Subject: Bench syringe pump for reagent dosing

Hello,

We equip chemistry laboratories and need a digital syringe pump for the bench. It pushes the plunger of one syringe, so that a reagent enters a flask slowly and evenly, often overnight. It only has to dispense, and is not for patients. We would take 500 a year.

It must hold ordinary disposable syringes of 10 to 50 mL: barrels 16 to 33 mm outside, bores 14.5 to 26.7 mm. One run delivers up to 40 mL from the largest. Flow runs from 0.2 mL/h in any size to 250 mL/h in the largest, with no single jump above 0.15 µL. Thick reagents need 90 N on the plunger, but a blocked line must never see more than 200 N. If the power fails, the plunger must stay where it is. The pump should stop by itself when the syringe is empty, whatever its size.

People change syringes in gloves. Bringing the drive up to a new plunger must take seconds and no more than 15 N, and nothing they turn may need over 0.3 N m. They enter syringe size, flow and volume on the pump and read them there.

We have 260 mm of width, 190 mm of depth and 160 mm of height, syringe and power plug apart. One person carries the pump about, so please stay below 2.5 kg. Reagent will drip on it, and it is wiped with 70% ethanol. It runs from our 12 V, 1 A adapters, whose plug is 5.5 x 2.1 mm with a grip 11 mm across.

Our maker is a small sheet-metal and machining shop. We will not have injection moulds made, and one person assembles each pump at a bench.

Regards,
Laboratory equipment purchasing

## Design

**What the syringes ask**

The largest bore has an area of π/4 × 26.7² = 560 mm², the smallest 165 mm². So 40 mL needs 40,000 / 560 = 71 mm of travel, and 250 mL/h needs 7.4 mm/min. A jump of 0.15 µL is only 0.27 µm of plunger travel. I design for 100 N on the plunger.

**Decisions**

1. **Syringe on top, motor below.** The syringe lies along the rear deck, tip to the left, with keys and display on a low panel in front. A motor in line with the screw would need about 20 mm of coupling and 34 mm of motor beyond the right support. That makes the pump about 253 mm wide and leaves the motor among the drips. I put it under the deck and drive the screw by a belt at 50 mm centres.

2. **Steps small enough for 0.15 µL.** A 200-step motor in sixteenth steps on a 1 mm lead moves 1/3200 mm a pulse, which is 0.175 µL in the largest bore: too much. Pulleys of 16 and 24 teeth bring it to 1/4800 mm, or 0.117 µL. At 0.2 mL/h that is one pulse every 2.1 s; at 250 mL/h the motor turns at only 11 rpm.

3. **A screw that holds without power.** M8 x 1 has a lead angle of atan(1 / (π × 7.23)) = 2.5°, well below the 5.7° friction angle of a greased thread at 0.1. A ball screw has almost no friction to hold it.

4. **A nut that lets go.** At feed speeds the motor would take minutes to reach a new plunger. A full nut is therefore out. A brass half nut slides vertically in the pusher, and two springs press its short lower arc of thread into the screw. Two turns of a knob push it down 1.5 mm, and the thread then clears by 0.67 mm.

5. **The same nut limits the force.** The springs give about 2 × 5.95 N/mm × 5.5 mm = 65 N. The 30° flanks start to push the nut down and out at 65 / tan 30° = 113 N without friction, and need 130 N when it is 0.8 mm down and the crests pass. Friction in thread and pocket raises this, and friction in the guides takes part of it back, which leaves an estimated 160 N on the plunger at the start and, in proportion, 183 N at the crests. A separate slipping clutch would be one more mechanism to set.

6. **Load above the screw.** In a 120° V the largest barrel's axis lies 31 mm above the screw. In a 90° V with its bottom at the same height it would lie 4 mm higher, and the axis would shift by 12 mm between sizes instead of 10. The nut's thread pulls about 4 mm below the screw's axis, so the pusher sees 100 × 35 = 3500 N mm. Two stainless rods of 5.95 mm take it through bronze bushes 20 mm long. Near an end of the rods this bends each with up to 1750 / 20.7 = 85 MPa; at mid-length, half of that and the nut springs' 65 N together give about as much.

7. **Keep the thrust out of the sheet metal.** The barrel's flange pushes the V-block left while the screw pulls the left support right. Two M3 screws tie them together through a spacer block. All stand on a 5 mm aluminium base. Supports fixed straight to a bent 1.5 mm deck would not keep two rods aligned in holes with 0.05 mm of play. A 626 bearing at the left takes the thrust and a 695 at the right floats. The working length of the screw is thus in tension and cannot buckle.

8. **A clamp for 16 to 33 mm.** A sprung plate on an M4 screw presses the barrel into the V and swings aside for loading. With 50 N at 30 mm, the screw's 3.14 mm thread core below the plate sees 1500 / 3.04 = 490 MPa. That rules out ordinary 303 bar, so the screw is 17-4PH. The plate is 301 spring strip.

9. **Stopping at empty.** A rod in the pusher presses a microswitch inside the V-block. It slides in the pusher, so the user sets the end between 20 and 34 mm from the V-block. A short 10 mL plunger that ends at 16 mm would keep 4 × 165 mm³ = 0.7 mL. For these syringes a 6 mm pad goes on the pusher's face, above the left support, and brings the nearest stop to 20 - 6 = 14 mm. A pin keeps it level, and one thumb screw with a 16 mm head, for gloved fingers, holds it. The pad comes off for thumb rests over 21 mm wide, which would meet that head. The switch opens a closed circuit, so a broken wire also stops the pump.

10. **Drips and ethanol.** One polyester film covers the panel, with embossed keys over eight bought tactile switches. The window is polyester too, since acrylic crazes in ethanol. The base stands 5 mm high round the belt's slot, and the switch lead passes a membrane grommet and hangs in a drip loop.

**How the pieces are made**

- Shell, pan, motor bracket and belt cover: laser and press brake, which need no tooling of their own at 500 a year. Clinch holes close to a bend are drilled after bending. Flat end walls are welded on and their edges dressed round.
- Base, supports, spacer, V-block, pusher and its pad: milled 6061, anodised. Pocket corners are round, and bearing and rod bores share one set-up.
- Lead screw, stems and bushes: turned, with a relief where a thread ends at a shoulder. The screw's journals are ground between centres.
- Half nut: milled, then threaded whole on the lathe before a window removes most of the thread.
- Key film: warm-formed on a small tool, then trimmed; the keys have sloped sides.
- Bought: size 17 motor, pulleys, 140 mm belt, bearings, 20 x 4 display, switches, socket, knobs, feet and fasteners.

**Order of assembly**

1. Screw the left support to the base from below, and the base to the welded, coated shell.
2. Fit bearing, lead screw and lock nut, then the spacer, the V-block with its switch, and the rods.
3. Bond the bushes into the pusher on a gauge of two rods. Add stem, knob, half nut, springs, plate, stop rod and pad.
4. Slide the pusher on with its nut released. Screw the right support down from above, so that the pusher can later come off with the case shut.
5. Add the floating bearing, shim and pulley. Set the motor in its slotted bracket on the bench, screw the bracket up from below, slip on the belt and fit the cover.
6. Fit display, key board, film and power switch.
7. Mount the control board on the pan, plug in the leads, close the case and add the clamp.

**Check against the brief**

- Barrels of 16 to 33 mm: met; the clamp must move 10.6 mm up and 8.9 mm down from its drawn height, and its thread allows 18 and 15 mm.
- 40 mL in one run: met. 71 mm is needed, and 76 to 90 mm is there, depending on the stop. A full 50 mL needs 89 mm, which only the nearest setting gives.
- 0.2 to 250 mL/h: met in speed; accuracy to be tested by weighing water.
- Jumps of 0.15 µL: 0.117 µL nominal; evenness of the small steps under load to be tested.
- 90 N held, 200 N never passed: worked at 113 N without friction and an estimated 160 N with it, rising to 183 N. That is too near 200 N for an estimate, so the nut springs must be worked out again for the highest friction; both to be tested.
- Holds without power: met; the thread's lead angle of 2.5° is below its friction angle of 5.7°.
- Stops when empty: met where the plunger ends 20 to 34 mm from the V-block, or 14 to 28 mm with the pad on, and the user has set the rod to it. That takes in the short plunger that ends at 16 mm, but the pump is not to be released before short 10 mL syringes have shown that their thumb rests pass over the left support, whose top lies only 9.9 mm below the axis of a 16 mm barrel.
- Drive moved by hand at 15 N: estimated at 10 N or less, after two turns of the knob; force and seconds are to be tested.
- Knobs at 0.3 N m: estimated at 0.2 for the release, 0.26 for the clamp and 0.1 for the pad's thumb screw; to be tested. The stop rod's M3 set screw takes a 1.5 mm key; that is awkward in gloves, so a knurled M3 thumb screw must take its place, and its torque is to be tested.
- Entry and reading in gloves: most keys are 12 x 14 mm; their feel is to be tested. Entering syringe size, flow and volume also needs the control board's circuit and software, which are not in the model yet and must be there before release.
- Space of 260 x 190 x 160 mm: met, at 236 x 164 mm, or 187 mm deep with the clamp plate swung right back, and at most 149 mm high with the clamp screwed fully up.
- Mass below 2.5 kg: met, about 2 kg (sheet metal 0.7, milled pieces 0.7, motor and display 0.3, the rest 0.3).
- Drips and ethanol: to be tested. The case is not tight against immersion, and the open screw must be greased again if ethanol washes it.
- Adapter: met in power; rated 8 W, or 0.67 A of the 1 A. The 11.5 mm opening leaves the 11 mm grip only 0.25 mm all round, less than the play of the case screws in their holes, so the pan must be lined up with a plug in place before they are tightened; to be tested.
- No injection moulds, one assembler: met.

Three more weaknesses stay open until the buyer, still to be asked, has answered on them. A blocked line makes the nut click over but raises no alarm; that would need a switch on the half nut. Going from the largest barrel to the smallest takes 28 turns of the clamp. The half nut sometimes rises into mesh only after about 0.1 mm of feed, so the line must be primed after each change.

design.py (build123d, millimetres) builds the pieces and their assembly, and ends with product, the parts list, where each made piece names the folder of its shop programs. Its other words: bodies: what moves as one, the first standing still; joins: how the copies of a body hold; joints: a tree, each at 0 in the pose drawn; after: joints that move first; holds_by: the pair that keeps a setting, or hand, or load; stops: copies that meet at the end of a range; loops: pins that close a linkage; couples: gears, screws, belts and cables; followers: pushed along until they touch; springs: their two ends; cables: drawn only; order: each copy with the way it comes from, and how far; show: about six seconds of the product at work; comes_out: pulls right out; along: threaded on before the wire is fixed; in_place: wound, tied or threaded where it sits; yearly: how many are made in a year; spec: the ratings, loads, sizes and flows of such a product; turn: leaves its place by turning; aside: pushed off its place meanwhile; tolerances: datums, sizes and fits that matter, by piece. Part 1 of 2:

FILE: design.py
"""Digital single-syringe pump: a stepper motor, belt and lead screw push the plunger of a 10 to 50 mL syringe."""
import math

from build123d import *


# Case; heights from the bench
WIDTH, DEPTH = 230, 160
FOOT_D, FOOT_H, FOOT_X, FOOT_Y = 12, 3, 95, 62
PANEL_Z, DECK_Z, RISER_Y, RISER_LEAN = 34, 58, -7, 10
SHELL_T, WALL_T, WALL_EDGE = 1.5, 2.5, 2
INSIDE_X = WIDTH / 2 - WALL_T
CASE_SCREW_X, CASE_SCREW_Z = 91.5, 8.4
PAN_T, PAN_FLANGE, PAN_PLAY = 1, 12, 0.2
PAN_Y = DEPTH / 2 - SHELL_T - PAN_PLAY
VENT, VENT_AT, VENT_PITCH, VENTS = (24, 3), (50, -52), 7, 10  # for air and the buzzer
M3_CLEAR, M3_LOOSE, CLINCH_HOLE, SINK_D = 3.4, 3.8, 4.2, 6.9
ROCKER_Y, ROCKER_Z, ROCKER_HOLE = -9.5, 21, (19.6, 6.8)  # the cut-out for a panel of 2 to 3
JACK_X, JACK_Y, JACK_HOLE, JACK_RISE = INSIDE_X - 0.5, 14, 11.5, 6.5  # takes the adapter's DC plug, 5.5 x 2.1, with its grip of 11 at most

# Power switch: the rocker tips a U-shaped contact blade, and its sprung plunger snaps both over centre; depths from the rocker's pivot
ROCKER_SWING, TAB_Y = 24, 3.5
FULCRUM, WELL, CONTACT_D = 9, (5.4, 9.6, 10), 2  # the blade's knife edge and its room
TOE, TOE_D, SLEEVE_D, SLEEVE_BORE = 5, 5.4, 4.2, 2.9  # the sleeve's round toe runs between the blade's legs
BLADE_W, BLADE_H, BLADE_T, BLADE_GAP = 5, 4.7, 0.5, TOE_D + 0.1
PLUNGER_D, PLUNGER_L, CLICK_WIRE, CLICK_L, CLICK_FREE = 2.8, 5, 0.35, 5.5, 8  # the plunger and its spring
TOE_AT = Vector(0, -TOE).rotate(Axis.Z, ROCKER_SWING / 2)
BLADE_TILT = math.degrees(math.atan2(TOE_AT.X, FULCRUM + TOE_AT.Y))
NOSE = PLUNGER_D / 2 + (FULCRUM * math.cos(math.radians(BLADE_TILT)) - BLADE_T - PLUNGER_D / 2) / math.cos(math.radians(ROCKER_SWING / 2 + BLADE_TILT))

# Panel
FILM, FILM_Y, FILM_T, FILM_R = (226, 69), -43, 0.254, 6  # 10 mil overlay; its adhesive is left off 2 round each key, so that the rims give
WINDOW, WINDOW_AT = (78.5, 30), (-48, -42)
PANE, PANE_T = (89, 40), 2.5  # stands on the display's steel bezel
KEY_X, KEY_Y, KEY_PITCH = 41.5, -42.25, (17.5, 17.75)
KEYS = [(KEY_X + i * KEY_PITCH[0], KEY_Y + j * KEY_PITCH[1]) for i, j in ((-1, 1), (0, 1), (1, 1), (-1, 0), (0, 0), (1, 0), (-0.5, -1), (0.5, -1))]
KEY_SIZES = [(12, 14)] * 6 + [(16, 13.5)] * 2
KEY_RISE, KEY_SLOPE = 0.5, 35
KEY_HOLE, KEY_HEIGHT, KEY_TRAVEL = 6, 8.5, 0.25
BOARD_T, POST, LCD_POST = 1.6, 8, 12
LCD_POSTS = [(WINDOW_AT[0] + i * 46.5, WINDOW_AT[1] + j * 27.5) for i in (-1, 1) for j in (-1, 1)]  # 20 x 4 module, holes 93 x 55
KEY_BOARD, KEY_BOARD_AT = (66, 52), (48, -42)
KEY_POSTS = [(KEY_X + i * 20, y) for i in (-1, 1) for y in (-33.5, -60)]
KEY_PLUG = (73, -42)
CONTROL, CONTROL_AT = (96, 64), (63.5, -6)
CONTROL_POSTS = [(20, -33), (107, -33), (20, 21), (107, 3)]
PLUGS = {"display": (21, -5), "keys": (46, 20), "motor": (68, 20), "stop": (32, 20), "rocker": (90, 2)}
CONTROL_Z = FOOT_H + POST
JACK_Z, JACK_PIN = CONTROL_Z + BOARD_T + JACK_RISE, JACK_X - 13.7

# Drive; y and z from the lead screw's axis
AXIS_Y, AXIS_RISE = 51, 21
AXIS_Z = DECK_Z + AXIS_RISE
HALF, BASE_T = 27.5, 5
BASE_TOP = BASE_T - AXIS_RISE
LEFT_X, RIGHT_X, SUPPORT_T, SUPPORT_TOP, SUPPORT_CHAMFER = -41, 76, 6, 11.5, 1.5
RIGHT_T, BASE_END, TONGUE, RELIEF_R = 8, 106.5, 24, 3.5
DECK_SCREWS = [(x, y) for x in (-20.5, 52.5) for y in (-23, 23)]
SPARE_HOLES = [(x, y) for x in (59.5, 72.5) for y in (-10, 10)]
BRACKET_SCREWS = [(x, y) for x in (90.5, 102.5) for y in (-15, 15)]
SUPPORT_SCREW_Y = 12
LEFT_SCREWS, RIGHT_SCREWS = ([(x, i * SUPPORT_SCREW_Y) for i in (-1, 1)] for x in (LEFT_X + SUPPORT_T / 2, RIGHT_X + RIGHT_T / 2))
ROD_HOLE, ROD_D, ROD_END, RODS = 6, 5.95, 0.5, [(-21, 5.5), (21, 5.5)]
ROD_L = RIGHT_X + RIGHT_T - LEFT_X
STOP_AT, STOP_HOLE, STOP_D, STOP_CLEAR, STOP_MOUTH = (-21, -4.5), 5, 4.95, 6.5, 3.8
STOP_L, STOP_END, STOP_REACH = 54, 0.3, 34
STOP_SET, STOP_FLAT = (-7.5, 7), 1.5  # a flat keeps the rod to these settings, which stop the pusher 20 to 34 from the V-block
TIES, TIE_SINK = [(13, 6.5), (16.5, -2)], 3.2
WIRE_AT, WIRE_HOLE, WIRE_ROOM, WIRE_D = (-65, 4), 10, 15, 1.2  # the hole passes the lead's plug

# Lead screw M8 x 1; x from the left support's outer face
LEAD_D, LEAD_PITCH, FLANK = 8, 1, 30
LEAD_ROOT, ROOT_W = 6.45, 0.05  # cut to the full V, pitch diameter 7.23 (6g): the pointed crests guide the half nut into mesh
NUT_BORE, NUT_ROOT, NUT_TURNS = 6.5, 8.05, 7  # the turns count each way from the middle
THRUST_D, THRUST_W, THRUST_BORE, THRUST_SEAT, THRUST_PLAY, BEARING_LIP = 19, 6, 6, 4, 0.1, 11.5  # bearing 626 at the left takes the thrust
BEARING_D, BEARING_W, BEARING_BORE, SHIM_T = 13, 4, 5, 1  # bearing 695 at the right floats in its support
LEFT_JOURNAL, RIGHT_JOURNAL = (bore - 0.01 for bore in (THRUST_BORE, BEARING_BORE))  # both bearings slide on by hand
THRUST_END = THRUST_SEAT - THRUST_W
NUT_END, NUT_RELIEF, NUT_RELIEF_D, LOCK_ROOM = -11, (THRUST_END - 1.5, THRUST_END + 0.5), 4.5, 13
LEAD_RELIEF, LEAD_RELIEF_D, LEAD_END = (5, 7), 6.3, RIGHT_X + RIGHT_T - BEARING_W - LEFT_X
PULLEY_X, PULLEY_L, PULLEY_SEAT_D, FLAT = RIGHT_X + RIGHT_T + SHIM_T, 16, 4.98, 2
LEAD_TIP = PULLEY_X + PULLEY_L + 1 - LEFT_X

# Motor and belt, GT2
MOTOR_TEETH, SCREW_TEETH, BELT_X, BELT_CENTRES = 16, 24, PULLEY_X + 11.5, 50
MOTOR_X, MOTOR_Z, MOTOR_HOLES = PULLEY_X - 3, AXIS_Z - BELT_CENTRES, 31  # NEMA 17 face
BRACKET_T, BRACKET_W, BRACKET_L, BRACKET_H, TENSION = 1.5, 39, BASE_END - MOTOR_X, 49, 3
BELT_SLOT, SLOT_R = (14, 20), 3.5  # through bracket, deck and base, which rims it against spills
COVER_L, COVER_T, COVER_PLAY, COVER_EDGE = 33.5, 1, 0.4, 1.5
COVER_SCREWS = (-11.5, -3)

# Pusher; x from its middle
PUSHER_X, PUSHER_T, PUSHER_HALF, PUSHER_LOW, PUSHER_TOP, PUSHER_CHAMFER = -13.5, 20, 26.5, -10.5, 33.5, 2.5
BUSH_HOLE, BUSH_D, BUSH_END, LEAD_CLEAR = 8, 7.96, 0.3, 9
POCKET, POCKET_R, POCKET_TOP = (12, 23), 3.5, 10
NUT, NUT_DROP = (11.94, 22.8), 1.5
NUT_LOW, NUT_TOP = PUSHER_LOW + NUT_DROP, POCKET_TOP - 0.5  # in mesh the nut seats in the thread, released on the spring plate
NUT_FLOOR, NUT_WINDOW, NUT_WINDOW_R = -3, 9, 2.7  # a short arc of thread is left, which rides out at about 160 N on the plunger
SPRING_Y, SPRING_HOLE, SPRING_D, SPRING_WIRE, SPRING_L, SPRING_FREE = 7.9, 5.2, 5, 0.9, 18, 23.5
PLATE, PLATE_T, PLATE_SCREW_Y = (19, 35.5), 1.5, 14.5
PAD, PAD_T, PAD_AT = (34, 17), 6, (-7, 21)  # comes off by hand; it stops short 10 mL plungers from 14 on, and passes over the left support
PAD_SCREW, PAD_SCREW_D, PAD_SCREW_PITCH, PAD_SCREW_L, PAD_THREAD = (-18.5, 21), 4, 0.7, 10, 5
PAD_PIN, PAD_PIN_D, PAD_PIN_L, PAD_PIN_HOLE, PAD_PIN_DEPTH = (5, 21), 3, 10, 3.2, 5  # keeps the pad level
STEM_D, STEM_PITCH, STEM_TURNS, STEM_TOP, STEM_MOUTH = 8, 1.25, 2, 43, 10
STEM_FOOT_D, STEM_BORE, STEM_BORE_TOP, STEM_RELIEF_D, STEM_RELIEF_TOP = 10, 10.5, 13.5, 6.2, 16  # the foot stops under the thread
STEM_TIP = NUT_TOP + STEM_TURNS * STEM_PITCH - NUT_DROP
RELEASE_KNOB, CAP_D = dict(head=20, hub=13, neck=5, height=11.5, edge=1, bore=6, ribs=44), 18
SPIGOT_L = 7  # knurled ends in the knobs

# Syringe holder; x from the V-block's right face
BLOCK_X, BLOCK_L, BLOCK_TOP = -54, 60.5, 20.5
VEE_W, VEE_ANGLE, VEE_SLOT, VEE_FLOOR = 29, 120, 3, 11.5  # barrels of 16 to 33
VEE_Z = BLOCK_TOP - VEE_W / 2 / math.tan(math.radians(VEE_ANGLE / 2))
BLOCK_SCREWS = [(-56.5, 21), (-8.5, 21), (-56.5, -10), (-23.5, -10)]
BLOCK_SEAT, CAP_SINK_D = 4.5, 6
SKIRT, CHANNEL = 0.2 - AXIS_RISE, 2 * TONGUE + 0.6
SPACER_HALF, SPACER_TOP, SPACER_L = 26, 11, LEFT_X - BLOCK_X
BAY, BAY_AT, BAY_R, BAY_TOP = (18, 34), (-11, -5), 4.5, -1.6  # room for the stop switch, walled off from the joint under the V
SWITCH_AT, SWITCH_HOLES, SWITCH_HINGE = (-13.5, -13.3), 6.5, (5.2, -6)
STOP_SEAT = 8.3  # the stop rod presses the lever end on, and meets this floor before it can crush the switch
POST_AT, POST_D, POST_PITCH, POST_L, POST_THREAD = (-15, 23.5), 4, 0.7, 38, 12
CLAMP_Z, CLAMP_T, CLAMP_W, CLAMP_TAIL, CLAMP_FLAT, CLAMP_R, CLAMP_BEND, CLAMP_TIP = 40.5, 1.5, 12, 5.5, 17.5, 25, 25, 2
COLLAR_D, COLLAR_T = 10, 1.2
PIVOT_D, PIVOT_L, POST_RELIEF_D, POST_RELIEF_L = 5.5, 1.65, 3.1, 1  # the plate swings on a shoulder, against which a nut locks a washer
WASHER_T, THIN_NUT_T = 1, 2
CLAMP_KNOB = dict(head=16, hub=10.5, neck=4, height=10, edge=2, bore=5, ribs=36)

LOW, LEFT = (Align.CENTER, Align.CENTER, Align.MIN), (Align.MIN, Align.CENTER, Align.CENTER)
HIGH = (Align.CENTER, Align.CENTER, Align.MAX)


def on_deck(points):
    return [(x, AXIS_Y + y) for x, y in points]


def steps(*corners):
    """Half the section of a turned piece, from (diameter, z) corners."""
    with BuildSketch(Plane.XZ) as section:
        Polygon(*[(d / 2, z) for d, z in corners], align=None)
    return section.sketch


def tapped(size, depth, core):
    """A blind thread to its depth, with the drilled hole three pitches deeper."""
    end = depth + 3 * (size - core)
    with BuildPart() as hole:
        revolve(steps((0, 0), (size, 0), (size, -depth), (core, -depth), (core, -end), (0, -end - 0.3 * core)), Axis.Z)
    return hole.part


def case_outline(low):
    """The case seen from the side, down to the height low."""
    crest = RISER_Y + (DECK_Z - PANEL_Z) * math.tan(math.radians(RISER_LEAN))
    with BuildSketch() as outline:
        Polygon((-DEPTH / 2, low), (DEPTH / 2, low), (DEPTH / 2, DECK_Z), (crest, DECK_Z), (RISER_Y, PANEL_Z), (-DEPTH / 2, PANEL_Z), align=None)
        corners = outline.vertices().filter_by(lambda v: v.Y > low)
        fillet(corners.filter_by(lambda v: v.X != RISER_Y), 2 * SHELL_T)
        fillet(outline.vertices().sort_by_distance((RISER_Y, PANEL_Z))[0], SHELL_T)
    return outline.sketch


def make_shell():
    outline = case_outline(-FOOT_H)
    with BuildPart() as shell:
        with BuildSketch(Plane.YZ):
            add(outline)
            offset(amount=-SHELL_T, mode=Mode.SUBTRACT)
        extrude(amount=INSIDE_X, both=True)
        split(bisect_by=Plane.XY.offset(FOOT_H))
        with BuildSketch(Plane.XY.offset(PANEL_Z)):
            with Locations(WINDOW_AT):
                RectangleRounded(PANE[0] + 0.6, PANE[1] + 0.6, 1)
            with Locations(KEYS):
                Circle(KEY_HOLE / 2)
            with Locations(LCD_POSTS + KEY_POSTS):
                Circle(CLINCH_HOLE / 2)
        extrude(amount=-SHELL_T, mode=Mode.SUBTRACT)
        with BuildSketch(Plane.XY.offset(DECK_Z)):
            with Locations(on_deck(DECK_SCREWS)):
                Circle(CLINCH_HOLE / 2)
            with Locations(on_deck(BRACKET_SCREWS)):
                Circle(M3_LOOSE / 2)
            with Locations(on_deck([WIRE_AT])):
                Circle(WIRE_HOLE / 2)
            with Locations((BELT_X, AXIS_Y)):
                RectangleRounded(*BELT_SLOT, SLOT_R)
        extrude(amount=-SHELL_T, mode=Mode.SUBTRACT)
        with Locations(Plane.XZ), Locations((-CASE_SCREW_X, CASE_SCREW_Z), (CASE_SCREW_X, CASE_SCREW_Z)):
            Hole(M3_LOOSE / 2)
    return shell.part


def end_plate(outline, hand, edge):
    """A plate that closes a bent section; the welded edge is dressed round."""
    with BuildPart() as plate:
        with BuildSketch(Plane.YZ):
            add(outline)
        extrude(amount=hand * WALL_T)
        fillet(plate.faces().sort_by(Axis.X)[-1 if hand > 0 else 0].edges().sort_by(Axis.Z)[1:], edge)
    return plate.part


def make_left_wall():
    return end_plate(case_outline(FOOT_H), -1, WALL_EDGE)


def make_right_wall():
    plate = end_plate(case_outline(FOOT_H), 1, WALL_EDGE)
    with BuildPart() as wall:
        add(plate)
        with BuildSketch(Plane.YZ):
            with Locations((ROCKER_Y, ROCKER_Z)):
                Rectangle(*ROCKER_HOLE)
            with Locations((JACK_Y, JACK_Z)):
                Circle(JACK_HOLE / 2)
        extrude(amount=WALL_T, mode=Mode.SUBTRACT)
    return wall.part


def make_pan():
    with BuildPart() as pan:
        Box(2 * (INSIDE_X - 0.5), 2 * PAN_Y, PAN_FLANGE, align=LOW)
        fillet(pan.edges().filter_by(Axis.X).group_by(Axis.Z)[0], 2 * PAN_T)
        offset(amount=-PAN_T, openings=[*pan.faces().filter_by(Axis.X), pan.faces().sort_by(Axis.Z)[-1]])
        with BuildSketch():
            with Locations(CONTROL_POSTS):
                Circle(CLINCH_HOLE / 2)
            with Locations(VENT_AT), GridLocations(VENT_PITCH, 0, VENTS, 1):
                SlotOverall(*VENT, rotation=90)
        extrude(amount=PAN_T, mode=Mode.SUBTRACT)
        with Locations(Plane.XZ), Locations((0, CASE_SCREW_Z - FOOT_H)), GridLocations(2 * CASE_SCREW_X, 0, 2, 1):
            Hole(CLINCH_HOLE / 2)
    return pan.part


def key_pads(low):
    """The eight embossed keys: their outside from the film's top, their inside from its underside."""
    less = 2 * (FILM_T - low) * math.tan(math.radians(45 - KEY_SLOPE / 2))
    with BuildPart() as pads:
        with BuildSketch(Plane.XY.offset(low)):
            for at, (wide, deep) in zip(KEYS, KEY_SIZES):
                with Locations(at):
                    RectangleRounded(wide - less, deep - less, 1.2 - less / 2)
        extrude(amount=KEY_RISE, taper=KEY_SLOPE)
    return pads.part


def film_outline():
    with BuildSketch() as outline:
        with Locations((0, FILM_Y)):
            RectangleRounded(*FILM, FILM_R)
        with Locations(WINDOW_AT):
            RectangleRounded(*WINDOW, 0.5, mode=Mode.SUBTRACT)
    return outline.sketch


def make_key_film():
    outline, outside, inside = film_outline(), key_pads(FILM_T), key_pads(0)
    with BuildPart() as film:
        extrude(outline, FILM_T)
        add(outside)
        add(inside, mode=Mode.SUBTRACT)
    return film.part


def make_window():
    with BuildPart() as window:
        with BuildSketch():
            RectangleRounded(*PANE, 1.5)
        extrude(amount=PANE_T)
    return window.part


def board(size, middle, posts):
    with BuildPart() as plate:
        with BuildSketch():
            RectangleRounded(*size, 2)
            with Locations([(x - middle[0], y - middle[1]) for x, y in posts]):
                Circle(1.6, mode=Mode.SUBTRACT)
        extrude(amount=BOARD_T)
    return plate.part


def make_key_board():
    return board(KEY_BOARD, KEY_BOARD_AT, KEY_POSTS)


def make_control_board():
    plate = board(CONTROL, CONTROL_AT, CONTROL_POSTS)
    with BuildPart() as control:
        add(plate)
        with BuildSketch(), Locations((JACK_PIN - CONTROL_AT[0], JACK_Y - CONTROL_AT[1])):
            with Locations(Rot(Z=90), Pos(6) * Rot(Z=90), Pos(3, 4.7)):  # the socket's three legs
                SlotOverall(3, 1)
        extrude(amount=BOARD_T, mode=Mode.SUBTRACT)
    return control.part


BASE_THREADS = SPARE_HOLES + BRACKET_SCREWS + RIGHT_SCREWS + [(BLOCK_X + x, y) for x, y in BLOCK_SCREWS]


def make_base():
    start = BLOCK_X - BLOCK_L + 0.5
    with BuildPart() as base:
        with BuildSketch():
            with Locations((LEFT_X, 0)):
                Rectangle(BASE_END - LEFT_X, 2 * HALF, align=LEFT[:2])
            with Locations((start, 0)):  # the tongue under the V-block
                Rectangle(LEFT_X - start, 2 * TONGUE, align=LEFT[:2])
            with Locations((LEFT_X - RELIEF_R, 0)), GridLocations(0, 2 * TONGUE, 1, 2):
                Circle(RELIEF_R, mode=Mode.SUBTRACT)
            with Locations((BELT_X, 0)):
                RectangleRounded(*BELT_SLOT, SLOT_R, mode=Mode.SUBTRACT)
        extrude(amount=BASE_T)
        with Locations(DECK_SCREWS):
            Hole(M3_LOOSE / 2)
        with Locations(BASE_THREADS):
            Hole(1.5)
        with Locations(WIRE_AT):
            Hole(WIRE_ROOM / 2)
        with Locations([Pos(at) * Rot(X=180) for at in LEFT_SCREWS]):
            CounterSinkHole(M3_CLEAR / 2, SINK_D / 2, counter_sink_angle=90)
    return base.part


def chamfered(half, low, top, corner):
    """An upright section with its two upper corners cut off."""
    with BuildSketch() as section:
        with Locations((0, low)):
            Rectangle(2 * half, top - low, align=(Align.CENTER, Align.MIN))
        chamfer(section.vertices().group_by(Axis.Y)[-1], corner)
    return section.sketch


def support(thickness):
    outline = chamfered(HALF, BASE_TOP, SUPPORT_TOP, SUPPORT_CHAMFER)
    with BuildPart() as plate:
        with BuildSketch(Plane.YZ):
            add(outline)
            with Locations(RODS):
                Circle(ROD_HOLE / 2, mode=Mode.SUBTRACT)
            with Locations(STOP_AT):
                Circle(STOP_CLEAR / 2, mode=Mode.SUBTRACT)
        extrude(amount=thickness)
    return plate.part


def make_left_support():
    plate, thread = support(SUPPORT_T), tapped(3, 8, 2.5)
    with BuildPart() as left:
        add(plate)
        with Locations(Rot(Y=-90)):
            CounterBoreHole(BEARING_LIP / 2, THRUST_D / 2, THRUST_SEAT)
        with Locations(Plane.YZ.offset(SUPPORT_T)), Locations(TIES):
            CounterBoreHole(M3_CLEAR / 2, CAP_SINK_D / 2, TIE_SINK)
        with Locations([Pos(x - LEFT_X, y, BASE_TOP) * Rot(X=180) for x, y in LEFT_SCREWS]):
            add(thread, mode=Mode.SUBTRACT)
    return left.part


def make_right_support():  # screwed from above, so that the pusher comes off with the case shut
    plate, thread = support(RIGHT_T), tapped(3, 6, 2.5)
    with BuildPart() as right:
        add(plate)
        with Locations(Plane.YZ):
            Hole(BEARING_D / 2)
        with Locations([(x - RIGHT_X, y, SUPPORT_TOP) for x, y in RIGHT_SCREWS]):
            CounterBoreHole(M3_LOOSE / 2, CAP_SINK_D / 2, SUPPORT_TOP - BLOCK_SEAT)
        with Locations([(RIGHT_T / 2, y, z) for y, z in RODS]):
            Cylinder(1.5, SUPPORT_TOP, align=LOW, mode=Mode.SUBTRACT)
        with Locations([Pos(RIGHT_T / 2, HALF, z) * Rot(X=-90) for z in COVER_SCREWS]):
            add(thread, mode=Mode.SUBTRACT)
    return right.part


def saddle(half, top):
    """A section that stands astride the base's tongue."""
    with BuildSketch() as section, Locations((0, SKIRT)):
        Rectangle(2 * half, top - SKIRT, align=(Align.CENTER, Align.MIN))
        Rectangle(CHANNEL, BASE_TOP - SKIRT, align=(Align.CENTER, Align.MIN), mode=Mode.SUBTRACT)
    return section.sketch


def make_spacer_block():
    outline = saddle(SPACER_HALF, SPACER_TOP)
    with BuildPart() as spacer:
        with BuildSketch(Plane.YZ):
            add(outline)
        extrude(amount=SPACER_L)
        with Locations(Plane.YZ.offset(SPACER_L)):
            CounterBoreHole(LOCK_ROOM / 2, THRUST_D / 2 + 0.25, THRUST_PLAY - THRUST_END)
            with Locations(STOP_AT):
                Hole(STOP_CLEAR / 2)
            with Locations(TIES):
                Hole(M3_LOOSE / 2)
    return spacer.part


def make_v_block():
    outline, tie, fixing = saddle(HALF, BLOCK_TOP), tapped(3, 10, 2.5), tapped(2, 5, 1.6)
    with BuildPart() as block:
        with BuildSketch(Plane.YZ):
            add(outline)
            Polygon((0, VEE_Z), (VEE_W / 2, BLOCK_TOP), (-VEE_W / 2, BLOCK_TOP), align=None, mode=Mode.SUBTRACT)
            with Locations((0, VEE_FLOOR)):
                Rectangle(VEE_SLOT, BLOCK_TOP, align=(Align.CENTER, Align.MIN), mode=Mode.SUBTRACT)
        extrude(amount=-BLOCK_L)
        with BuildSketch(Plane.XY.offset(BAY_TOP)), Locations(BAY_AT):
            RectangleRounded(*BAY, BAY_R)
        extrude(amount=BASE_TOP - BAY_TOP, mode=Mode.SUBTRACT)
        with Locations([(x, y, BLOCK_TOP) for x, y in BLOCK_SCREWS]):
            CounterBoreHole(M3_LOOSE / 2, CAP_SINK_D / 2, BLOCK_TOP - BLOCK_SEAT)
        with Locations(Pos(*POST_AT, BASE_TOP) * Rot(X=180)):
            CounterBoreHole(POST_D / 2, POST_D / 2 + 0.25, BLOCK_TOP - POST_THREAD - BASE_TOP)
        with Locations(Plane.YZ):
            with Locations(STOP_AT):
                Hole(STOP_CLEAR / 2, STOP_SEAT)
            with Locations(TIES):
                add(tie, mode=Mode.SUBTRACT)
        with Locations(Pos(*SWITCH_AT, BAY_TOP) * Rot(X=180)), GridLocations(0, SWITCH_HOLES, 1, 2):
            add(fixing, mode=Mode.SUBTRACT)
    return block.part


def rod(d, length, ends):
    with BuildPart() as bar:
        Cylinder(d / 2, length, align=LOW)
        chamfer(bar.edges().filter_by(GeomType.CIRCLE), ends)
    return bar.part


def make_guide_rod():
    return rod(ROD_D, ROD_L, ROD_END)


STOP_FLAT_ENDS = [STOP_REACH + PUSHER_T / 2 + setting + more for setting, more in zip(STOP_SET, (-1.5, 1.5))]


def make_stop_rod():
    bar = rod(STOP_D, STOP_L, STOP_END)
    with BuildPart() as stop:
        add(bar)
        with Locations((0, -STOP_FLAT, STOP_FLAT_ENDS[0])):
            Box(STOP_D, STOP_D, STOP_FLAT_ENDS[1] - STOP_FLAT_ENDS[0], align=(Align.CENTER, Align.MAX, Align.MIN), mode=Mode.SUBTRACT)
    return stop.part


def make_bush():
    with BuildPart() as bush:
        Cylinder(BUSH_D / 2, PUSHER_T, align=LOW)
        chamfer(bush.edges().filter_by(GeomType.CIRCLE), BUSH_END)
        Hole(ROD_HOLE / 2)
    return bush.part


LEAD_PROFILE = [(NUT_RELIEF_D, NUT_END), (THRUST_BORE, NUT_END + 0.75), (THRUST_BORE, NUT_RELIEF[0]), (NUT_RELIEF_D, NUT_RELIEF[0]), (NUT_RELIEF_D, NUT_RELIEF[1]),
                (LEFT_JOURNAL, NUT_RELIEF[1]), (LEFT_JOURNAL, THRUST_SEAT), (LEAD_D, THRUST_SEAT),
                (LEAD_D, LEAD_RELIEF[0]), (LEAD_RELIEF_D, LEAD_RELIEF[0]), (LEAD_RELIEF_D, LEAD_RELIEF[1]), (LEAD_D, LEAD_RELIEF[1]),
                (LEAD_D, LEAD_END - 0.85), (LEAD_RELIEF_D, LEAD_END), (RIGHT_JOURNAL, LEAD_END), (RIGHT_JOURNAL, LEAD_END + BEARING_W + 0.5),
                (PULLEY_SEAT_D, LEAD_END + BEARING_W + 0.6), (PULLEY_SEAT_D, LEAD_TIP - 0.5), (PULLEY_SEAT_D - 1, LEAD_TIP)]
LEAD_FLAT = (PULLEY_X - LEFT_X, PULLEY_X - LEFT_X + 7)
CENTRE_D, CENTRE_L = 1.7, 1.5


def thread_turn(root, depth):
    """One turn of the feed thread's groove, from its root outward, or inward if the depth is negative."""
    mouth = ROOT_W + 2 * abs(depth) * math.tan(math.radians(FLANK))
    with BuildPart() as turn:
        sweep(steps((root, -ROOT_W / 2), (root + 2 * depth, -mouth / 2), (root + 2 * depth, mouth / 2), (root, ROOT_W / 2)), Edge.make_helix(LEAD_PITCH, LEAD_PITCH, root / 2), is_frenet=True)
    return turn.part


def make_lead_screw():
    groove = thread_turn(LEAD_ROOT, 0.8)
    with BuildPart() as screw:
        revolve(steps((0, NUT_END + CENTRE_L), (CENTRE_D, NUT_END), *LEAD_PROFILE, (CENTRE_D, LEAD_TIP), (0, LEAD_TIP - CENTRE_L)), Axis.Z)
        with Locations([(0, 0, z) for z in range(LEAD_RELIEF[1] - LEAD_PITCH, LEAD_END + LEAD_PITCH, LEAD_PITCH)]):
            add(groove, mode=Mode.SUBTRACT)
        with Locations((-FLAT, 0, LEAD_FLAT[0])):
            Box(LEAD_D, LEAD_D, LEAD_FLAT[1] - LEAD_FLAT[0], align=(Align.MAX, Align.CENTER, Align.MIN), mode=Mode.SUBTRACT)
    return screw.part


def make_pusher():
    outline, thread = chamfered(PUSHER_HALF, PUSHER_LOW, PUSHER_TOP, PUSHER_CHAMFER), tapped(3, 6, 2.5)
    pad_thread = tapped(PAD_SCREW_D, PAD_THREAD, PAD_SCREW_D - PAD_SCREW_PITCH)
    with BuildPart() as pusher:
        with BuildSketch(Plane.YZ):
            add(outline)
            Circle(LEAD_CLEAR / 2, mode=Mode.SUBTRACT)
            with Locations(RODS):
                Circle(BUSH_HOLE / 2, mode=Mode.SUBTRACT)
            with Locations(STOP_AT):
                Circle(STOP_HOLE / 2, mode=Mode.SUBTRACT)
        extrude(amount=PUSHER_T / 2, both=True)
        with BuildSketch(Plane.XY.offset(PUSHER_LOW)):
            RectangleRounded(*POCKET, POCKET_R)
        extrude(amount=POCKET_TOP - PUSHER_LOW, mode=Mode.SUBTRACT)
        with Locations(Rot(X=180)):
            CounterBoreHole(STEM_D / 2, STEM_BORE / 2, STEM_BORE_TOP)
        with Locations((0, 0, PUSHER_TOP)):
            CounterSinkHole(STEM_D / 2, STEM_MOUTH / 2, 2, 90)
        with Locations(Pos(0, -PUSHER_HALF, STOP_AT[1]) * Rot(X=90)):
            CounterSinkHole(1.5, STOP_MOUTH / 2, PUSHER_HALF + STOP_AT[0], 90)
        with Locations(Pos(Z=PUSHER_LOW) * Rot(X=180)), GridLocations(0, 2 * PLATE_SCREW_Y, 1, 2):
            add(thread, mode=Mode.SUBTRACT)
        with Locations(Pos(-PUSHER_T / 2, *PAD_SCREW) * Rot(Y=-90)):
            add(pad_thread, mode=Mode.SUBTRACT)
        with Locations(Pos(-PUSHER_T / 2, *PAD_PIN) * Rot(Y=-90)):
            Hole(PAD_PIN_HOLE / 2, PAD_PIN_DEPTH)
    return pusher.part


def make_pusher_pad():  # origin on the pusher's face, at the lead screw's axis
    with BuildPart() as pad:
        with BuildSketch(Plane.YZ):
            with Locations(PAD_AT):
                RectangleRounded(*PAD, 3)
            with Locations(PAD_SCREW):
                Circle(PAD_SCREW_D / 2 + 0.25, mode=Mode.SUBTRACT)
            with Locations(PAD_PIN):
                Circle(PAD_PIN_D / 2 - 0.01, mode=Mode.SUBTRACT)
        extrude(amount=-PAD_T)
    return pad.part


def make_half_nut():
    groove = thread_turn(NUT_ROOT, -0.8)
    with BuildPart() as nut:
        with BuildSketch(Plane.XY.offset(NUT_LOW)):
            RectangleRounded(*NUT, POCKET_R + 0.5)
        extrude(amount=NUT_TOP - NUT_LOW)
        with Locations(Rot(Y=90)):
            Hole(NUT_BORE / 2)
            with Locations([(0, 0, n * LEAD_PITCH) for n in range(-NUT_TURNS, NUT_TURNS)]):
                add(groove, mode=Mode.SUBTRACT)
        with BuildSketch(Plane.YZ), Locations((0, NUT_FLOOR + NUT_WINDOW / 2)):
            RectangleRounded(NUT_WINDOW, NUT_WINDOW, NUT_WINDOW_R)
        extrude(amount=NUT[0], both=True, mode=Mode.SUBTRACT)
        with Locations((0, 0, PUSHER_LOW)), GridLocations(0, 2 * SPRING_Y, 1, 2):
            Cylinder(SPRING_HOLE / 2, SPRING_L, align=LOW, mode=Mode.SUBTRACT)
    return nut.part


def ring(outside, bore, height):
    with BuildPart() as tube:
        Cylinder(outside / 2, height, align=LOW)
        Hole(bore / 2)
    return tube.part


def make_nut_spring():
    return ring(SPRING_D, SPRING_D - 2 * SPRING_WIRE, SPRING_L)


def make_spring_plate():
    with BuildPart() as plate:
        with BuildSketch():
            RectangleRounded(*PLATE, 1)
            with GridLocations(0, 2 * PLATE_SCREW_Y, 1, 2):
                Circle(M3_CLEAR / 2, mode=Mode.SUBTRACT)
        extrude(amount=PLATE_T)
    return plate.part


def spigot(knob, low):
    """The knurled end that is pressed into a knob."""
    d = knob["bore"] + 0.04
    return [(d, low), (d, low + SPIGOT_L - 0.5), (d - 1, low + SPIGOT_L)]


STEM_PROFILE = [(STEM_FOOT_D - 1, STEM_TIP), (STEM_FOOT_D, STEM_TIP + 0.5), (STEM_FOOT_D, STEM_BORE_TOP), (STEM_RELIEF_D, STEM_BORE_TOP),
                (STEM_RELIEF_D, STEM_RELIEF_TOP), (STEM_D, STEM_RELIEF_TOP), (STEM_D, STEM_TOP), *spigot(RELEASE_KNOB, STEM_TOP)]
POST_RELIEF = (-PIVOT_L - POST_RELIEF_L, -PIVOT_L)
POST_PROFILE = [(3, -POST_L), (POST_D, 0.5 - POST_L), (POST_D, POST_RELIEF[0]), (POST_RELIEF_D, POST_RELIEF[0]), (POST_RELIEF_D, -PIVOT_L),
                (PIVOT_D, -PIVOT_L), (PIVOT_D, 0), (COLLAR_D, 0), (COLLAR_D, COLLAR_T), *spigot(CLAMP_KNOB, COLLAR_T)]


def turned(profile):
    with BuildPart() as piece:
        revolve(steps((0, profile[0][1]), *profile, (0, profile[-1][1])), Axis.Z)
    return piece.part


def make_release_stem():
    return turned(STEM_PROFILE)


def make_clamp_screw():
    return turned(POST_PROFILE)


def make_knob_cap():
    with BuildPart() as cap:
        Cylinder(CAP_D / 2, FILM_T, align=LOW)
    return cap.part


def make_clamp_plate():
    with BuildPart() as plate:
        with BuildSketch(Plane.YZ):
            with BuildLine():
                flat = Line((CLAMP_TAIL, -CLAMP_T / 2), (-CLAMP_FLAT, -CLAMP_T / 2))
                bow = JernArc(flat @ 1, flat % 1, CLAMP_R + CLAMP_T / 2, CLAMP_BEND)
                PolarLine(bow @ 1, CLAMP_TIP, direction=bow % 1)
            trace(line_width=CLAMP_T)
        extrude(amount=CLAMP_W / 2, both=True)
        ends = plate.edges().filter_by(lambda e: abs(e.length - CLAMP_T) < 0.01).sort_by(Axis.Y)
        fillet(ends[:2] + ends[-2:], 1)
        Hole(PIVOT_D / 2 + 0.1)
    return plate.part


def make_motor_bracket():  # origin on the motor's face, at its shaft; the flange points away from the motor
    top = DECK_Z - SHELL_T - MOTOR_Z
    with BuildPart() as bracket:
        with Locations((0, 0, top)):
            Box(BRACKET_L, BRACKET_W, BRACKET_H, align=(Align.MIN, Align.CENTER, Align.MAX))
        fillet(bracket.edges().filter_by(Axis.Y).group_by(Axis.X)[0].sort_by(Axis.Z)[-1], 2 * BRACKET_T)
        offset(amount=-BRACKET_T, openings=[*bracket.faces().filter_by(Axis.Y), bracket.faces().sort_by(Axis.X)[-1], bracket.faces().sort_by(Axis.Z)[0]])
        with BuildSketch(Plane.XY.offset(top)), Locations((BELT_X - MOTOR_X, 0)):
            RectangleRounded(*BELT_SLOT, SLOT_R)
        extrude(amount=-BRACKET_T, mode=Mode.SUBTRACT)
        with BuildSketch(Plane.YZ):
            SlotCenterToCenter(TENSION, 22.5, rotation=90)
            with GridLocations(MOTOR_HOLES, MOTOR_HOLES, 2, 2):
                SlotCenterToCenter(TENSION, M3_CLEAR, rotation=90)
        extrude(amount=BRACKET_T, mode=Mode.SUBTRACT)
        with Locations([(x - MOTOR_X, y, top) for x, y in BRACKET_SCREWS]):
            Hole(M3_LOOSE / 2)
    return bracket.part


def cover_outline():
    with BuildSketch() as outline:
        with Locations((HALF + COVER_T, -AXIS_RISE)):
            Rectangle(2 * (HALF + COVER_T) + COVER_PLAY, AXIS_RISE + SUPPORT_TOP + COVER_PLAY + COVER_T, align=(Align.MAX, Align.MIN))
        fillet(outline.vertices().group_by(Axis.Y)[-1], 2 * COVER_T)
    return outline.sketch


def make_belt_cover():
    outline = cover_outline()
    with BuildPart() as cover:
        with BuildSketch(Plane.YZ):
            add(outline)
        extrude(amount=COVER_L - WALL_T)
        offset(amount=-COVER_T, openings=[*cover.faces().filter_by(Axis.X), cover.faces().sort_by(Axis.Z)[0]])
        with Locations([Pos(RIGHT_T / 2, HALF, z) * Rot(X=90) for z in COVER_SCREWS]):
            Hole(M3_LOOSE / 2, COVER_T)
    return cover.part


def make_cover_end():
    return end_plate(cover_outline(), 1, COVER_EDGE)


# Bought parts


def knurled_knob(head, hub, neck, height, edge, bore, ribs):
    with BuildPart() as knob:
        revolve(steps((bore, 0), (hub, 0), (hub, neck - 1), (head - 2, neck), (head, neck + 0.5), (head, height), (0, height), (0, SPIGOT_L + 0.5), (bore, SPIGOT_L + 0.5)), Axis.Z)
        fillet(knob.edges().group_by(Axis.Z)[-1], edge)
        with PolarLocations(head / 2 + 0.1, ribs):
            Cylinder(0.45, height, align=LOW, mode=Mode.SUBTRACT)
    return knob.part


def screw(d, length, head, drive, depth):
    """head: its (diameter, z) corners from the shank outward; drive: a key's size across flats, or 0 for a cross."""
    top = head[-1][1]
    with BuildPart() as fastener:
        revolve(steps((0, -length), (0.76 * d, -length), (d, 0.12 * d - length), *head, (0, top)), Axis.Z)
        with BuildSketch(Plane.XY.offset(top)):
            if drive:
                RegularPolygon(drive / 2, 6, major_radius=False)
            else:
                Rectangle(d, d / 4)
                Rectangle(d / 4, d)
        extrude(amount=-depth, mode=Mode.SUBTRACT)
    return fastener.part


def pan_screw(length):
    return screw(3, length, [(3, 0), (5.6, 0), (5.6, 1.1), (4.8, 1.9), (3.2, 2.4)], 0, 1.4)


def cap_screw(length):
    return screw(3, length, [(3, 0), (5.5, 0), (5.5, 2.7), (5, 3)], 2.5, 1.65)


def set_screw(length):
    return screw(3, length, [(3, 0)], 1.5, 1.2)


def thumb_screw(d, length, head, height):
    with BuildPart() as fastener:
        revolve(steps((0, -length), (0.76 * d, -length), (d, 0.12 * d - length), (d, 0), (head, 0), (head, height), (0, height)), Axis.Z)
        with PolarLocations(head / 2 + 0.1, 36):
            Cylinder(0.45, height, align=LOW, mode=Mode.SUBTRACT)
    return fastener.part


def hex_nut(flats, *corners):
    with BuildPart() as nut:
        with BuildSketch():
            RegularPolygon(flats / 2, 6, major_radius=False)
        extrude(amount=corners[-1][1])
        revolve(steps(*corners), Axis.Z, mode=Mode.INTERSECT)
    return nut.part


def hollow(*corners):
    with BuildPart() as piece:
        revolve(steps(*corners), Axis.Z)
    return piece.part


def outer_ring(d, land, bore, width):
    """A ball bearing's outer ring with its two sunk shields."""
    return hollow((bore, 0.3), (land, 0.3), (land, 0), (d, 0), (d, width), (land, width), (land, width - 0.3), (bore, width - 0.3))


def seat_d(teeth):
    """The outside diameter of a GT2 pulley, on which the belt lies."""
    return 2 * teeth / math.pi - 0.5


def pulley(teeth, flanged):
    d, flange = seat_d(teeth), round(seat_d(teeth) + 4)
    end = [(d, 15), (flange, 15), (flange, PULLEY_L)] if flanged else [(d, PULLEY_L)]
    with BuildPart() as wheel:
        revolve(steps((5, 0), (flange, 0), (flange, 8), (d, 8), *end, (5, PULLEY_L)), Axis.Z)
        with Locations(Pos(Z=3.5) * Rot(Y=-90)):
            Cylinder(1.5, flange, align=LOW, mode=Mode.SUBTRACT)
    return wheel.part


def belt():
    with BuildPart() as loop:
        for more, mode in ((1, Mode.ADD), (0, Mode.SUBTRACT)):
            big, small = seat_d(SCREW_TEETH) / 2 + more, seat_d(MOTOR_TEETH) / 2 + more
            lean = math.asin((big - small) / BELT_CENTRES)
            c, s = math.cos(lean), math.sin(lean)
            with BuildSketch(Plane.YZ):
                with BuildLine():
                    upper = ThreePointArc((big * c, -big * s), (0, big), (-big * c, -big * s))
                    lower = ThreePointArc((-small * c, -BELT_CENTRES - small * s), (0, -BELT_CENTRES - small), (small * c, -BELT_CENTRES - small * s))
                    Line(upper @ 1, lower @ 0)
                    Line(lower @ 1, upper @ 0)
                make_face()
            extrude(amount=3, both=True, mode=mode)
    return loop.part


def motor():
    with BuildPart() as body:
        Box(42.3, 42.3, 34, align=HIGH)
        chamfer(body.edges().filter_by(Axis.Z), 4)
        Cylinder(11, 2, align=LOW)
        with Locations((0, -23, -29)):
            Box(9, 6, 8)
        Hole(2.55, 20)
        with GridLocations(MOTOR_HOLES, MOTOR_HOLES, 2, 2):
            Hole(1.5, 5)
    return body.part


def motor_shaft():
    with BuildPart() as shaft:
        Cylinder(2.5, 40)
        with Locations((-FLAT, 0, 3)):
            Box(5, 5, 20, align=(Align.MAX, Align.CENTER, Align.MIN), mode=Mode.SUBTRACT)
    return shaft.part


def display():
    with BuildPart() as module:
        Box(98, 60, BOARD_T, align=HIGH)
        Box(97, 40, 9.5, align=LOW)
        with Locations((0, 0, 9.5)):
            Box(76, 25.2, 0.8, align=HIGH, mode=Mode.SUBTRACT)
        with Locations((-22, 27.5, -BOARD_T)):
            Box(41, 2.5, 6, align=HIGH)
        with GridLocations(93, 55, 2, 2):
            Hole(1.75)
    return module.part


def dc_socket():
    with BuildPart() as socket:
        Box(14, 9, 11, align=(Align.MAX, Align.CENTER, Align.MIN))
        with Locations(Plane.YZ), Locations((0, JACK_RISE)):
            Hole(3.15, 10)
            with Locations((0, 0, -1)):
                Cylinder(1, 9, align=HIGH)
    return socket.part


def key_switch():
    with BuildPart() as body:
        Box(6, 6, 3.5, align=LOW)
        with Locations((0, 0, 3.5)):
            Hole(1.8, 1.5 + KEY_TRAVEL)
    return body.part


def rocker_body():
    with BuildPart() as body:
        Box(9.5, 21, 2, align=LOW)
        chamfer(body.edges().group_by(Axis.Z)[-1], 0.6)
        Box(ROCKER_HOLE[1] - 0.2, ROCKER_HOLE[0] - 0.4, 11, align=HIGH)
        with Locations((0, 0, -WALL_T - 1.15)):  # the snap wings
            Box(4, ROCKER_HOLE[0] + 1, 2)
        with Locations((0, 0, -11)), GridLocations(0, 2 * TAB_Y, 1, 2):
            Box(4.8, 0.8, 6, align=HIGH)
        with Locations((0, 0, 2)):
            Box(WELL[0], 16.4, 7, align=HIGH, mode=Mode.SUBTRACT)
        Box(*WELL, align=HIGH, mode=Mode.SUBTRACT)
        with BuildSketch(Plane.YZ):  # the rear tab ends in the knife edge, whose cheeks stand in the blade's notches
            Polygon((-1, -WELL[2]), (1, -WELL[2]), (0, -FULCRUM), align=None)
        extrude(amount=WELL[0] / 2, both=True)
        with Locations((0, 0, -FULCRUM)), GridLocations(BLADE_W, 0, 2, 1):
            Box(1, 0.8, 2)
        with Locations([Pos(Z=-FULCRUM) * Rot(Z=side) * Rot(X=-BLADE_TILT) * Pos(0, BLADE_GAP / 2 + BLADE_T, BLADE_H - CONTACT_D / 2) * Rot(X=-90) for side in (0, 180)]):
            Cylinder(CONTACT_D / 2, 1.5, align=LOW)  # the open blade's rest, and the front tab's contact
        with Locations(Plane.YZ):
            Hole(1.05, 3.1)
    return body.part


def rocker():
    with BuildPart() as paddle:
        with BuildSketch(Plane.YZ):
            with BuildLine():
                Polyline((-7.6, 2.4), (-7.6, 0), (0, -3), (7.9, -1.5), (7.6, 2), (6.2, 5.6))
                ThreePointArc((6.2, 5.6), (-0.5, 3.1), (-7.6, 2.4))
            make_face()
        extrude(amount=2.5, both=True)
        Cylinder(1, 6, rotation=(0, 90, 0))
        with Locations(Rot(X=ROCKER_SWING / 2)):
            Cylinder(SLEEVE_D / 2, TOE, align=HIGH)
            with Locations(Pos(Z=-TOE) * Rot(Y=90)):
                Cylinder(TOE_D / 2, BLADE_W)
            with Locations(Pos(Z=CLICK_L + PLUNGER_L - NOSE)):
                Cylinder(SLEEVE_BORE / 2, CLICK_L + PLUNGER_L, align=HIGH, mode=Mode.SUBTRACT)
    return paddle.part


def rocker_plunger():  # greased
    with BuildPart() as plunger:
        Cylinder(PLUNGER_D / 2, PLUNGER_L, align=HIGH)
        fillet(plunger.edges().sort_by(Axis.Z)[0], PLUNGER_D / 2)
    return plunger.part


def contact_blade():
    with BuildPart() as blade:
        Box(BLADE_W, BLADE_GAP + 2 * BLADE_T, BLADE_H, align=LOW)
        fillet(blade.edges().filter_by(Axis.X).group_by(Axis.Z)[0], 2 * BLADE_T)
        offset(amount=-BLADE_T, openings=[*blade.faces().filter_by(Axis.X), blade.faces().sort_by(Axis.Z)[-1]])
        with GridLocations(BLADE_W, 0, 2, 1):
            Box(1.2, 1.1, BLADE_T, align=LOW, mode=Mode.SUBTRACT)
    return blade.part


def stop_switch():
    with BuildPart() as body:
        with Locations((0, -1.75)):
            Box(12.8, 6.5, 5.8, align=HIGH)
        with Locations((0, 1.5, -2.9)), GridLocations(5.08, 0, 3, 1):
            Box(0.5, 7, 1)
        with Locations((SWITCH_HINGE[0], -5, -0.5)):
            Box(2.4, 4.4, 4.8, align=HIGH)
        with Locations((*SWITCH_HINGE, -1.3)):
            Box(2.4, 2.4, 3.2, align=HIGH, mode=Mode.SUBTRACT)
        with Locations(SWITCH_HINGE):
            Hole(0.55)
        with GridLocations(SWITCH_HOLES, 0, 2, 1):
            Hole(1.1)
    return body.part


def stop_lever():
    with BuildPart() as lever:
        with Locations(Rot(Z=196)):
            Box(12.8, 0.3, 3, align=LEFT)
        Cylinder(0.5, 4.8)
    return lever.part


if __name__ == "__main__":
    drive = Pos(0, AXIS_Y, AXIS_Z)
    left, right, block, pusher = (drive * Pos(x) for x in (LEFT_X, RIGHT_X, BLOCK_X, PUSHER_X))
    clamp, switch = block * Pos(*POST_AT, CLAMP_Z), block * Pos(*SWITCH_AT, BAY_TOP) * Rot(Z=90)
    along, down, forward, back = Rot(Y=90), Rot(X=180), Rot(X=90), Rot(X=-90)
    motor_face, rocker_face = Pos(MOTOR_X, AXIS_Y, MOTOR_Z), Pos(WIDTH / 2, ROCKER_Y, ROCKER_Z) * along
    spring_seat = rocker_face * Rot(X=ROCKER_SWING / 2) * Pos(Z=PLUNGER_L - NOSE)
    wheels = [Pos(PULLEY_X, AXIS_Y, z) for z in (AXIS_Z, MOTOR_Z)]
    thrust, floating = left * Pos(THRUST_END) * along, left * Pos(LEAD_END) * along
    flanges = [Pos(i * CASE_SCREW_X, 0, CASE_SCREW_Z) * side for side in (forward, back) for i in (-1, 1)]
    motor_holes = [motor_face * along * at for at in GridLocations(MOTOR_HOLES, MOTOR_HOLES, 2, 2)]
    short_screw, long_screw, tie_screw, grub = pan_screw(6), pan_screw(8), cap_screw(25), set_screw(3)
    case_screw = screw(3, 6, [(3, 0), (6.9, 0), (6.9, 0.4), (6, 1.1), (4.7, 1.6), (3.2, 1.9)], 0, 1.2)
    sunk_screw = screw(3, 12, [(3, -1.86), (6.72, 0)], 2, 1.2)
    clinch = hollow((3, -0.9), (4.2, -0.9), (4.2, 0), (6.3, 0), (6.3, 1.5), (3, 1.5))
    grommet = hollow((7, -3), (13, -3), (13, -SHELL_T), (WIRE_HOLE, -SHELL_T), (WIRE_HOLE, 0), (12, 0), (11, 1.5), (2 * WIRE_D, 1.5), (2 * WIRE_D, 0.7), (7, 0.7))
    foot = hollow((0, -FOOT_H), (10.1, -FOOT_H), (FOOT_D, 0), (0, 0))
    bush, guide_rod, spring = make_bush(), make_guide_rod(), make_nut_spring()
    assembly = Compound(children=[
        Pos() * make_shell(),  # Shell-1
        Pos(-INSIDE_X) * make_left_wall(),  # Left wall-1
        Pos(INSIDE_X) * make_right_wall(),  # Right wall-1
        Pos(Z=FOOT_H) * make_pan(),  # Pan-1
        *[Pos(i * FOOT_X, j * FOOT_Y, FOOT_H) * foot for i in (-1, 1) for j in (-1, 1)],  # Foot
        *[Pos(x, y, DECK_Z - SHELL_T) * down * clinch for x, y in on_deck(DECK_SCREWS)],  # Clinch nut
        *[at * Pos(Z=PAN_Y - PAN_T) * down * clinch for at in flanges],  # Clinch nut
        *[at * Pos(Z=DEPTH / 2) * case_screw for at in flanges],  # Case screw
        Pos(Z=PANEL_Z) * make_key_film(),  # Key film-1
        Pos(*WINDOW_AT, PANEL_Z - PANE_T) * make_window(),  # Window-1
        *[Pos(*at, PANEL_Z) * down * ring(CLINCH_HOLE, 3, LCD_POST) for at in LCD_POSTS],  # Display standoff
        *[Pos(*at, PANEL_Z) * down * ring(CLINCH_HOLE, 3, POST) for at in KEY_POSTS],  # Board standoff
        *[Pos(*at, FOOT_H) * ring(CLINCH_HOLE, 3, POST) for at in CONTROL_POSTS],  # Board standoff
        Pos(*WINDOW_AT, PANEL_Z - LCD_POST) * display(),  # Display-1
        Pos(*KEY_BOARD_AT, PANEL_Z - POST - BOARD_T) * make_key_board(),  # Key board-1
        *[Pos(*at, PANEL_Z - POST) * key_switch() for at in KEYS],  # Key switch
        *[Pos(*at, PANEL_Z - POST + 2) * rod(3.5, KEY_HEIGHT - 2, 0.3) for at in KEYS],  # Key plunger
        Pos(*CONTROL_AT, CONTROL_Z) * make_control_board(),  # Control board-1
        Pos(JACK_X, JACK_Y, CONTROL_Z + BOARD_T) * dc_socket(),  # DC socket-1
        *[Pos(*at, PANEL_Z - LCD_POST - BOARD_T) * down * short_screw for at in LCD_POSTS],  # Pan screw
        *[Pos(*at, PANEL_Z - POST - BOARD_T) * down * short_screw for at in KEY_POSTS],  # Pan screw
        *[Pos(*at, CONTROL_Z + BOARD_T) * short_screw for at in CONTROL_POSTS],  # Pan screw
        rocker_face * rocker_body(),  # Power switch-1
        rocker_face * rocker(),  # Rocker-1
        spring_seat * ring(PLUNGER_D, PLUNGER_D - 2 * CLICK_WIRE, CLICK_L),  # Rocker spring-1
        spring_seat * rocker_plunger(),  # Rocker plunger-1

        rocker_face * Pos(Z=-FULCRUM) * Rot(X=-BLADE_TILT) * contact_blade(),  # Contact blade-1
        Pos(0, AXIS_Y, DECK_Z) * make_base(),  # Base-1
        *[drive * Pos(*at, BASE_TOP) * long_screw for at in DECK_SCREWS],  # Base screw
        drive * Pos(*WIRE_AT, -AXIS_RISE) * grommet,  # Grommet-1
        left * make_left_support(),  # Left support-1
        right * make_right_support(),  # Right support-1
        *[drive * Pos(*at, (SINK_D - 6.72) / 2 - AXIS_RISE) * down * sunk_screw for at in LEFT_SCREWS],  # Support screw
        *[left * Pos(0, *at) * along * guide_rod for at in RODS],  # Guide rod
        *[right * Pos(RIGHT_T / 2, y, z + ROD_D / 2 + 3) * grub for y, z in RODS],  # Set screw
        thrust * outer_ring(THRUST_D, 16, 10.7, THRUST_W),  # Left bearing outer ring-1
        thrust * ring(10.2, THRUST_BORE, THRUST_W),  # Left bearing inner ring-1
        floating * outer_ring(BEARING_D, 11, 8.1, BEARING_W),  # Bearing outer ring-1
        floating * ring(7.6, BEARING_BORE, BEARING_W),  # Bearing inner ring-1
        floating * Pos(Z=BEARING_W) * ring(7, BEARING_BORE + 0.1, SHIM_T),  # Shim-1
        left * along * make_lead_screw(),  # Lead screw-1
        thrust * down * hex_nut(10, (6, 0), (9.4, 0), (11.6, 0.6), (11.6, 4.6), (9.4, 5.2), (8, 7), (6, 7)),  # Lock nut-1
        block * make_spacer_block(),  # Spacer block-1
        block * make_v_block(),  # V-block-1
        *[left * Pos(SUPPORT_T - TIE_SINK, *at) * along * tie_screw for at in TIES],  # Block screw
        *[block * Pos(*at, BLOCK_SEAT) * tie_screw for at in BLOCK_SCREWS],  # Block screw
        *[drive * Pos(*at, BLOCK_SEAT) * tie_screw for at in RIGHT_SCREWS],  # Block screw
        switch * stop_switch(),  # Stop switch-1
        switch * Pos(*SWITCH_HINGE, -2.9) * stop_lever(),  # Stop lever-1
        *[switch * Pos(i * SWITCH_HOLES / 2, 0, -5.8) * down * screw(2, 10, [(2, 0), (4, 0), (4, 0.7), (2.4, 1.6)], 0, 0.9) for i in (-1, 1)],  # Switch screw
        clamp * make_clamp_screw(),  # Clamp screw-1
        clamp * make_clamp_plate(),  # Clamp plate-1
        clamp * Pos(Z=-PIVOT_L) * down * ring(COLLAR_D, 4.3, WASHER_T),  # Clamp washer-1
        clamp * Pos(Z=-PIVOT_L - WASHER_T) * down * hex_nut(7, (4, 0), (6.6, 0), (8.1, 0.4), (8.1, THIN_NUT_T - 0.4), (6.6, THIN_NUT_T), (4, THIN_NUT_T)),  # Clamp nut, thread lock-1
        clamp * Pos(Z=COLLAR_T) * knurled_knob(**CLAMP_KNOB),  # Clamp knob-1
        pusher * make_pusher(),  # Pusher-1
        *[pusher * Pos(-PUSHER_T / 2, *at) * along * bush for at in RODS],  # Bush
        pusher * make_half_nut(),  # Half nut-1
        *[pusher * Pos(0, i * SPRING_Y, PUSHER_LOW) * spring for i in (-1, 1)],  # Nut spring
        pusher * Pos(Z=PUSHER_LOW - PLATE_T) * make_spring_plate(),  # Spring plate-1
        pusher * Pos(-PUSHER_T / 2) * make_pusher_pad(),  # Pusher pad-1
        pusher * Pos(0.5 - PAD_T - PUSHER_T / 2, *PAD_PIN) * along * rod(PAD_PIN_D, PAD_PIN_L, 0.4),  # Pad pin-1
        pusher * Pos(-PAD_T - PUSHER_T / 2, *PAD_SCREW) * Rot(Y=-90) * thumb_screw(PAD_SCREW_D, PAD_SCREW_L, 16, 3.5),  # Pad screw-1
        *[pusher * Pos(0, i * PLATE_SCREW_Y, PUSHER_LOW - PLATE_T) * down * short_screw for i in (-1, 1)],  # Pan screw
        pusher * make_release_stem(),  # Release stem-1
        pusher * Pos(Z=STEM_TOP) * knurled_knob(**RELEASE_KNOB),  # Release knob-1
        pusher * Pos(Z=STEM_TOP + RELEASE_KNOB["height"]) * make_knob_cap(),  # Knob cap-1
        pusher * Pos(-PUSHER_T / 2 - STOP_REACH, *STOP_AT) * along * make_stop_rod(),  # Stop rod-1
        pusher * Pos(0, STOP_AT[0] - STOP_FLAT - 4, STOP_AT[1]) * forward * set_screw(4),  # Stop screw-1
        motor_face * make_motor_bracket(),  # Motor bracket-1
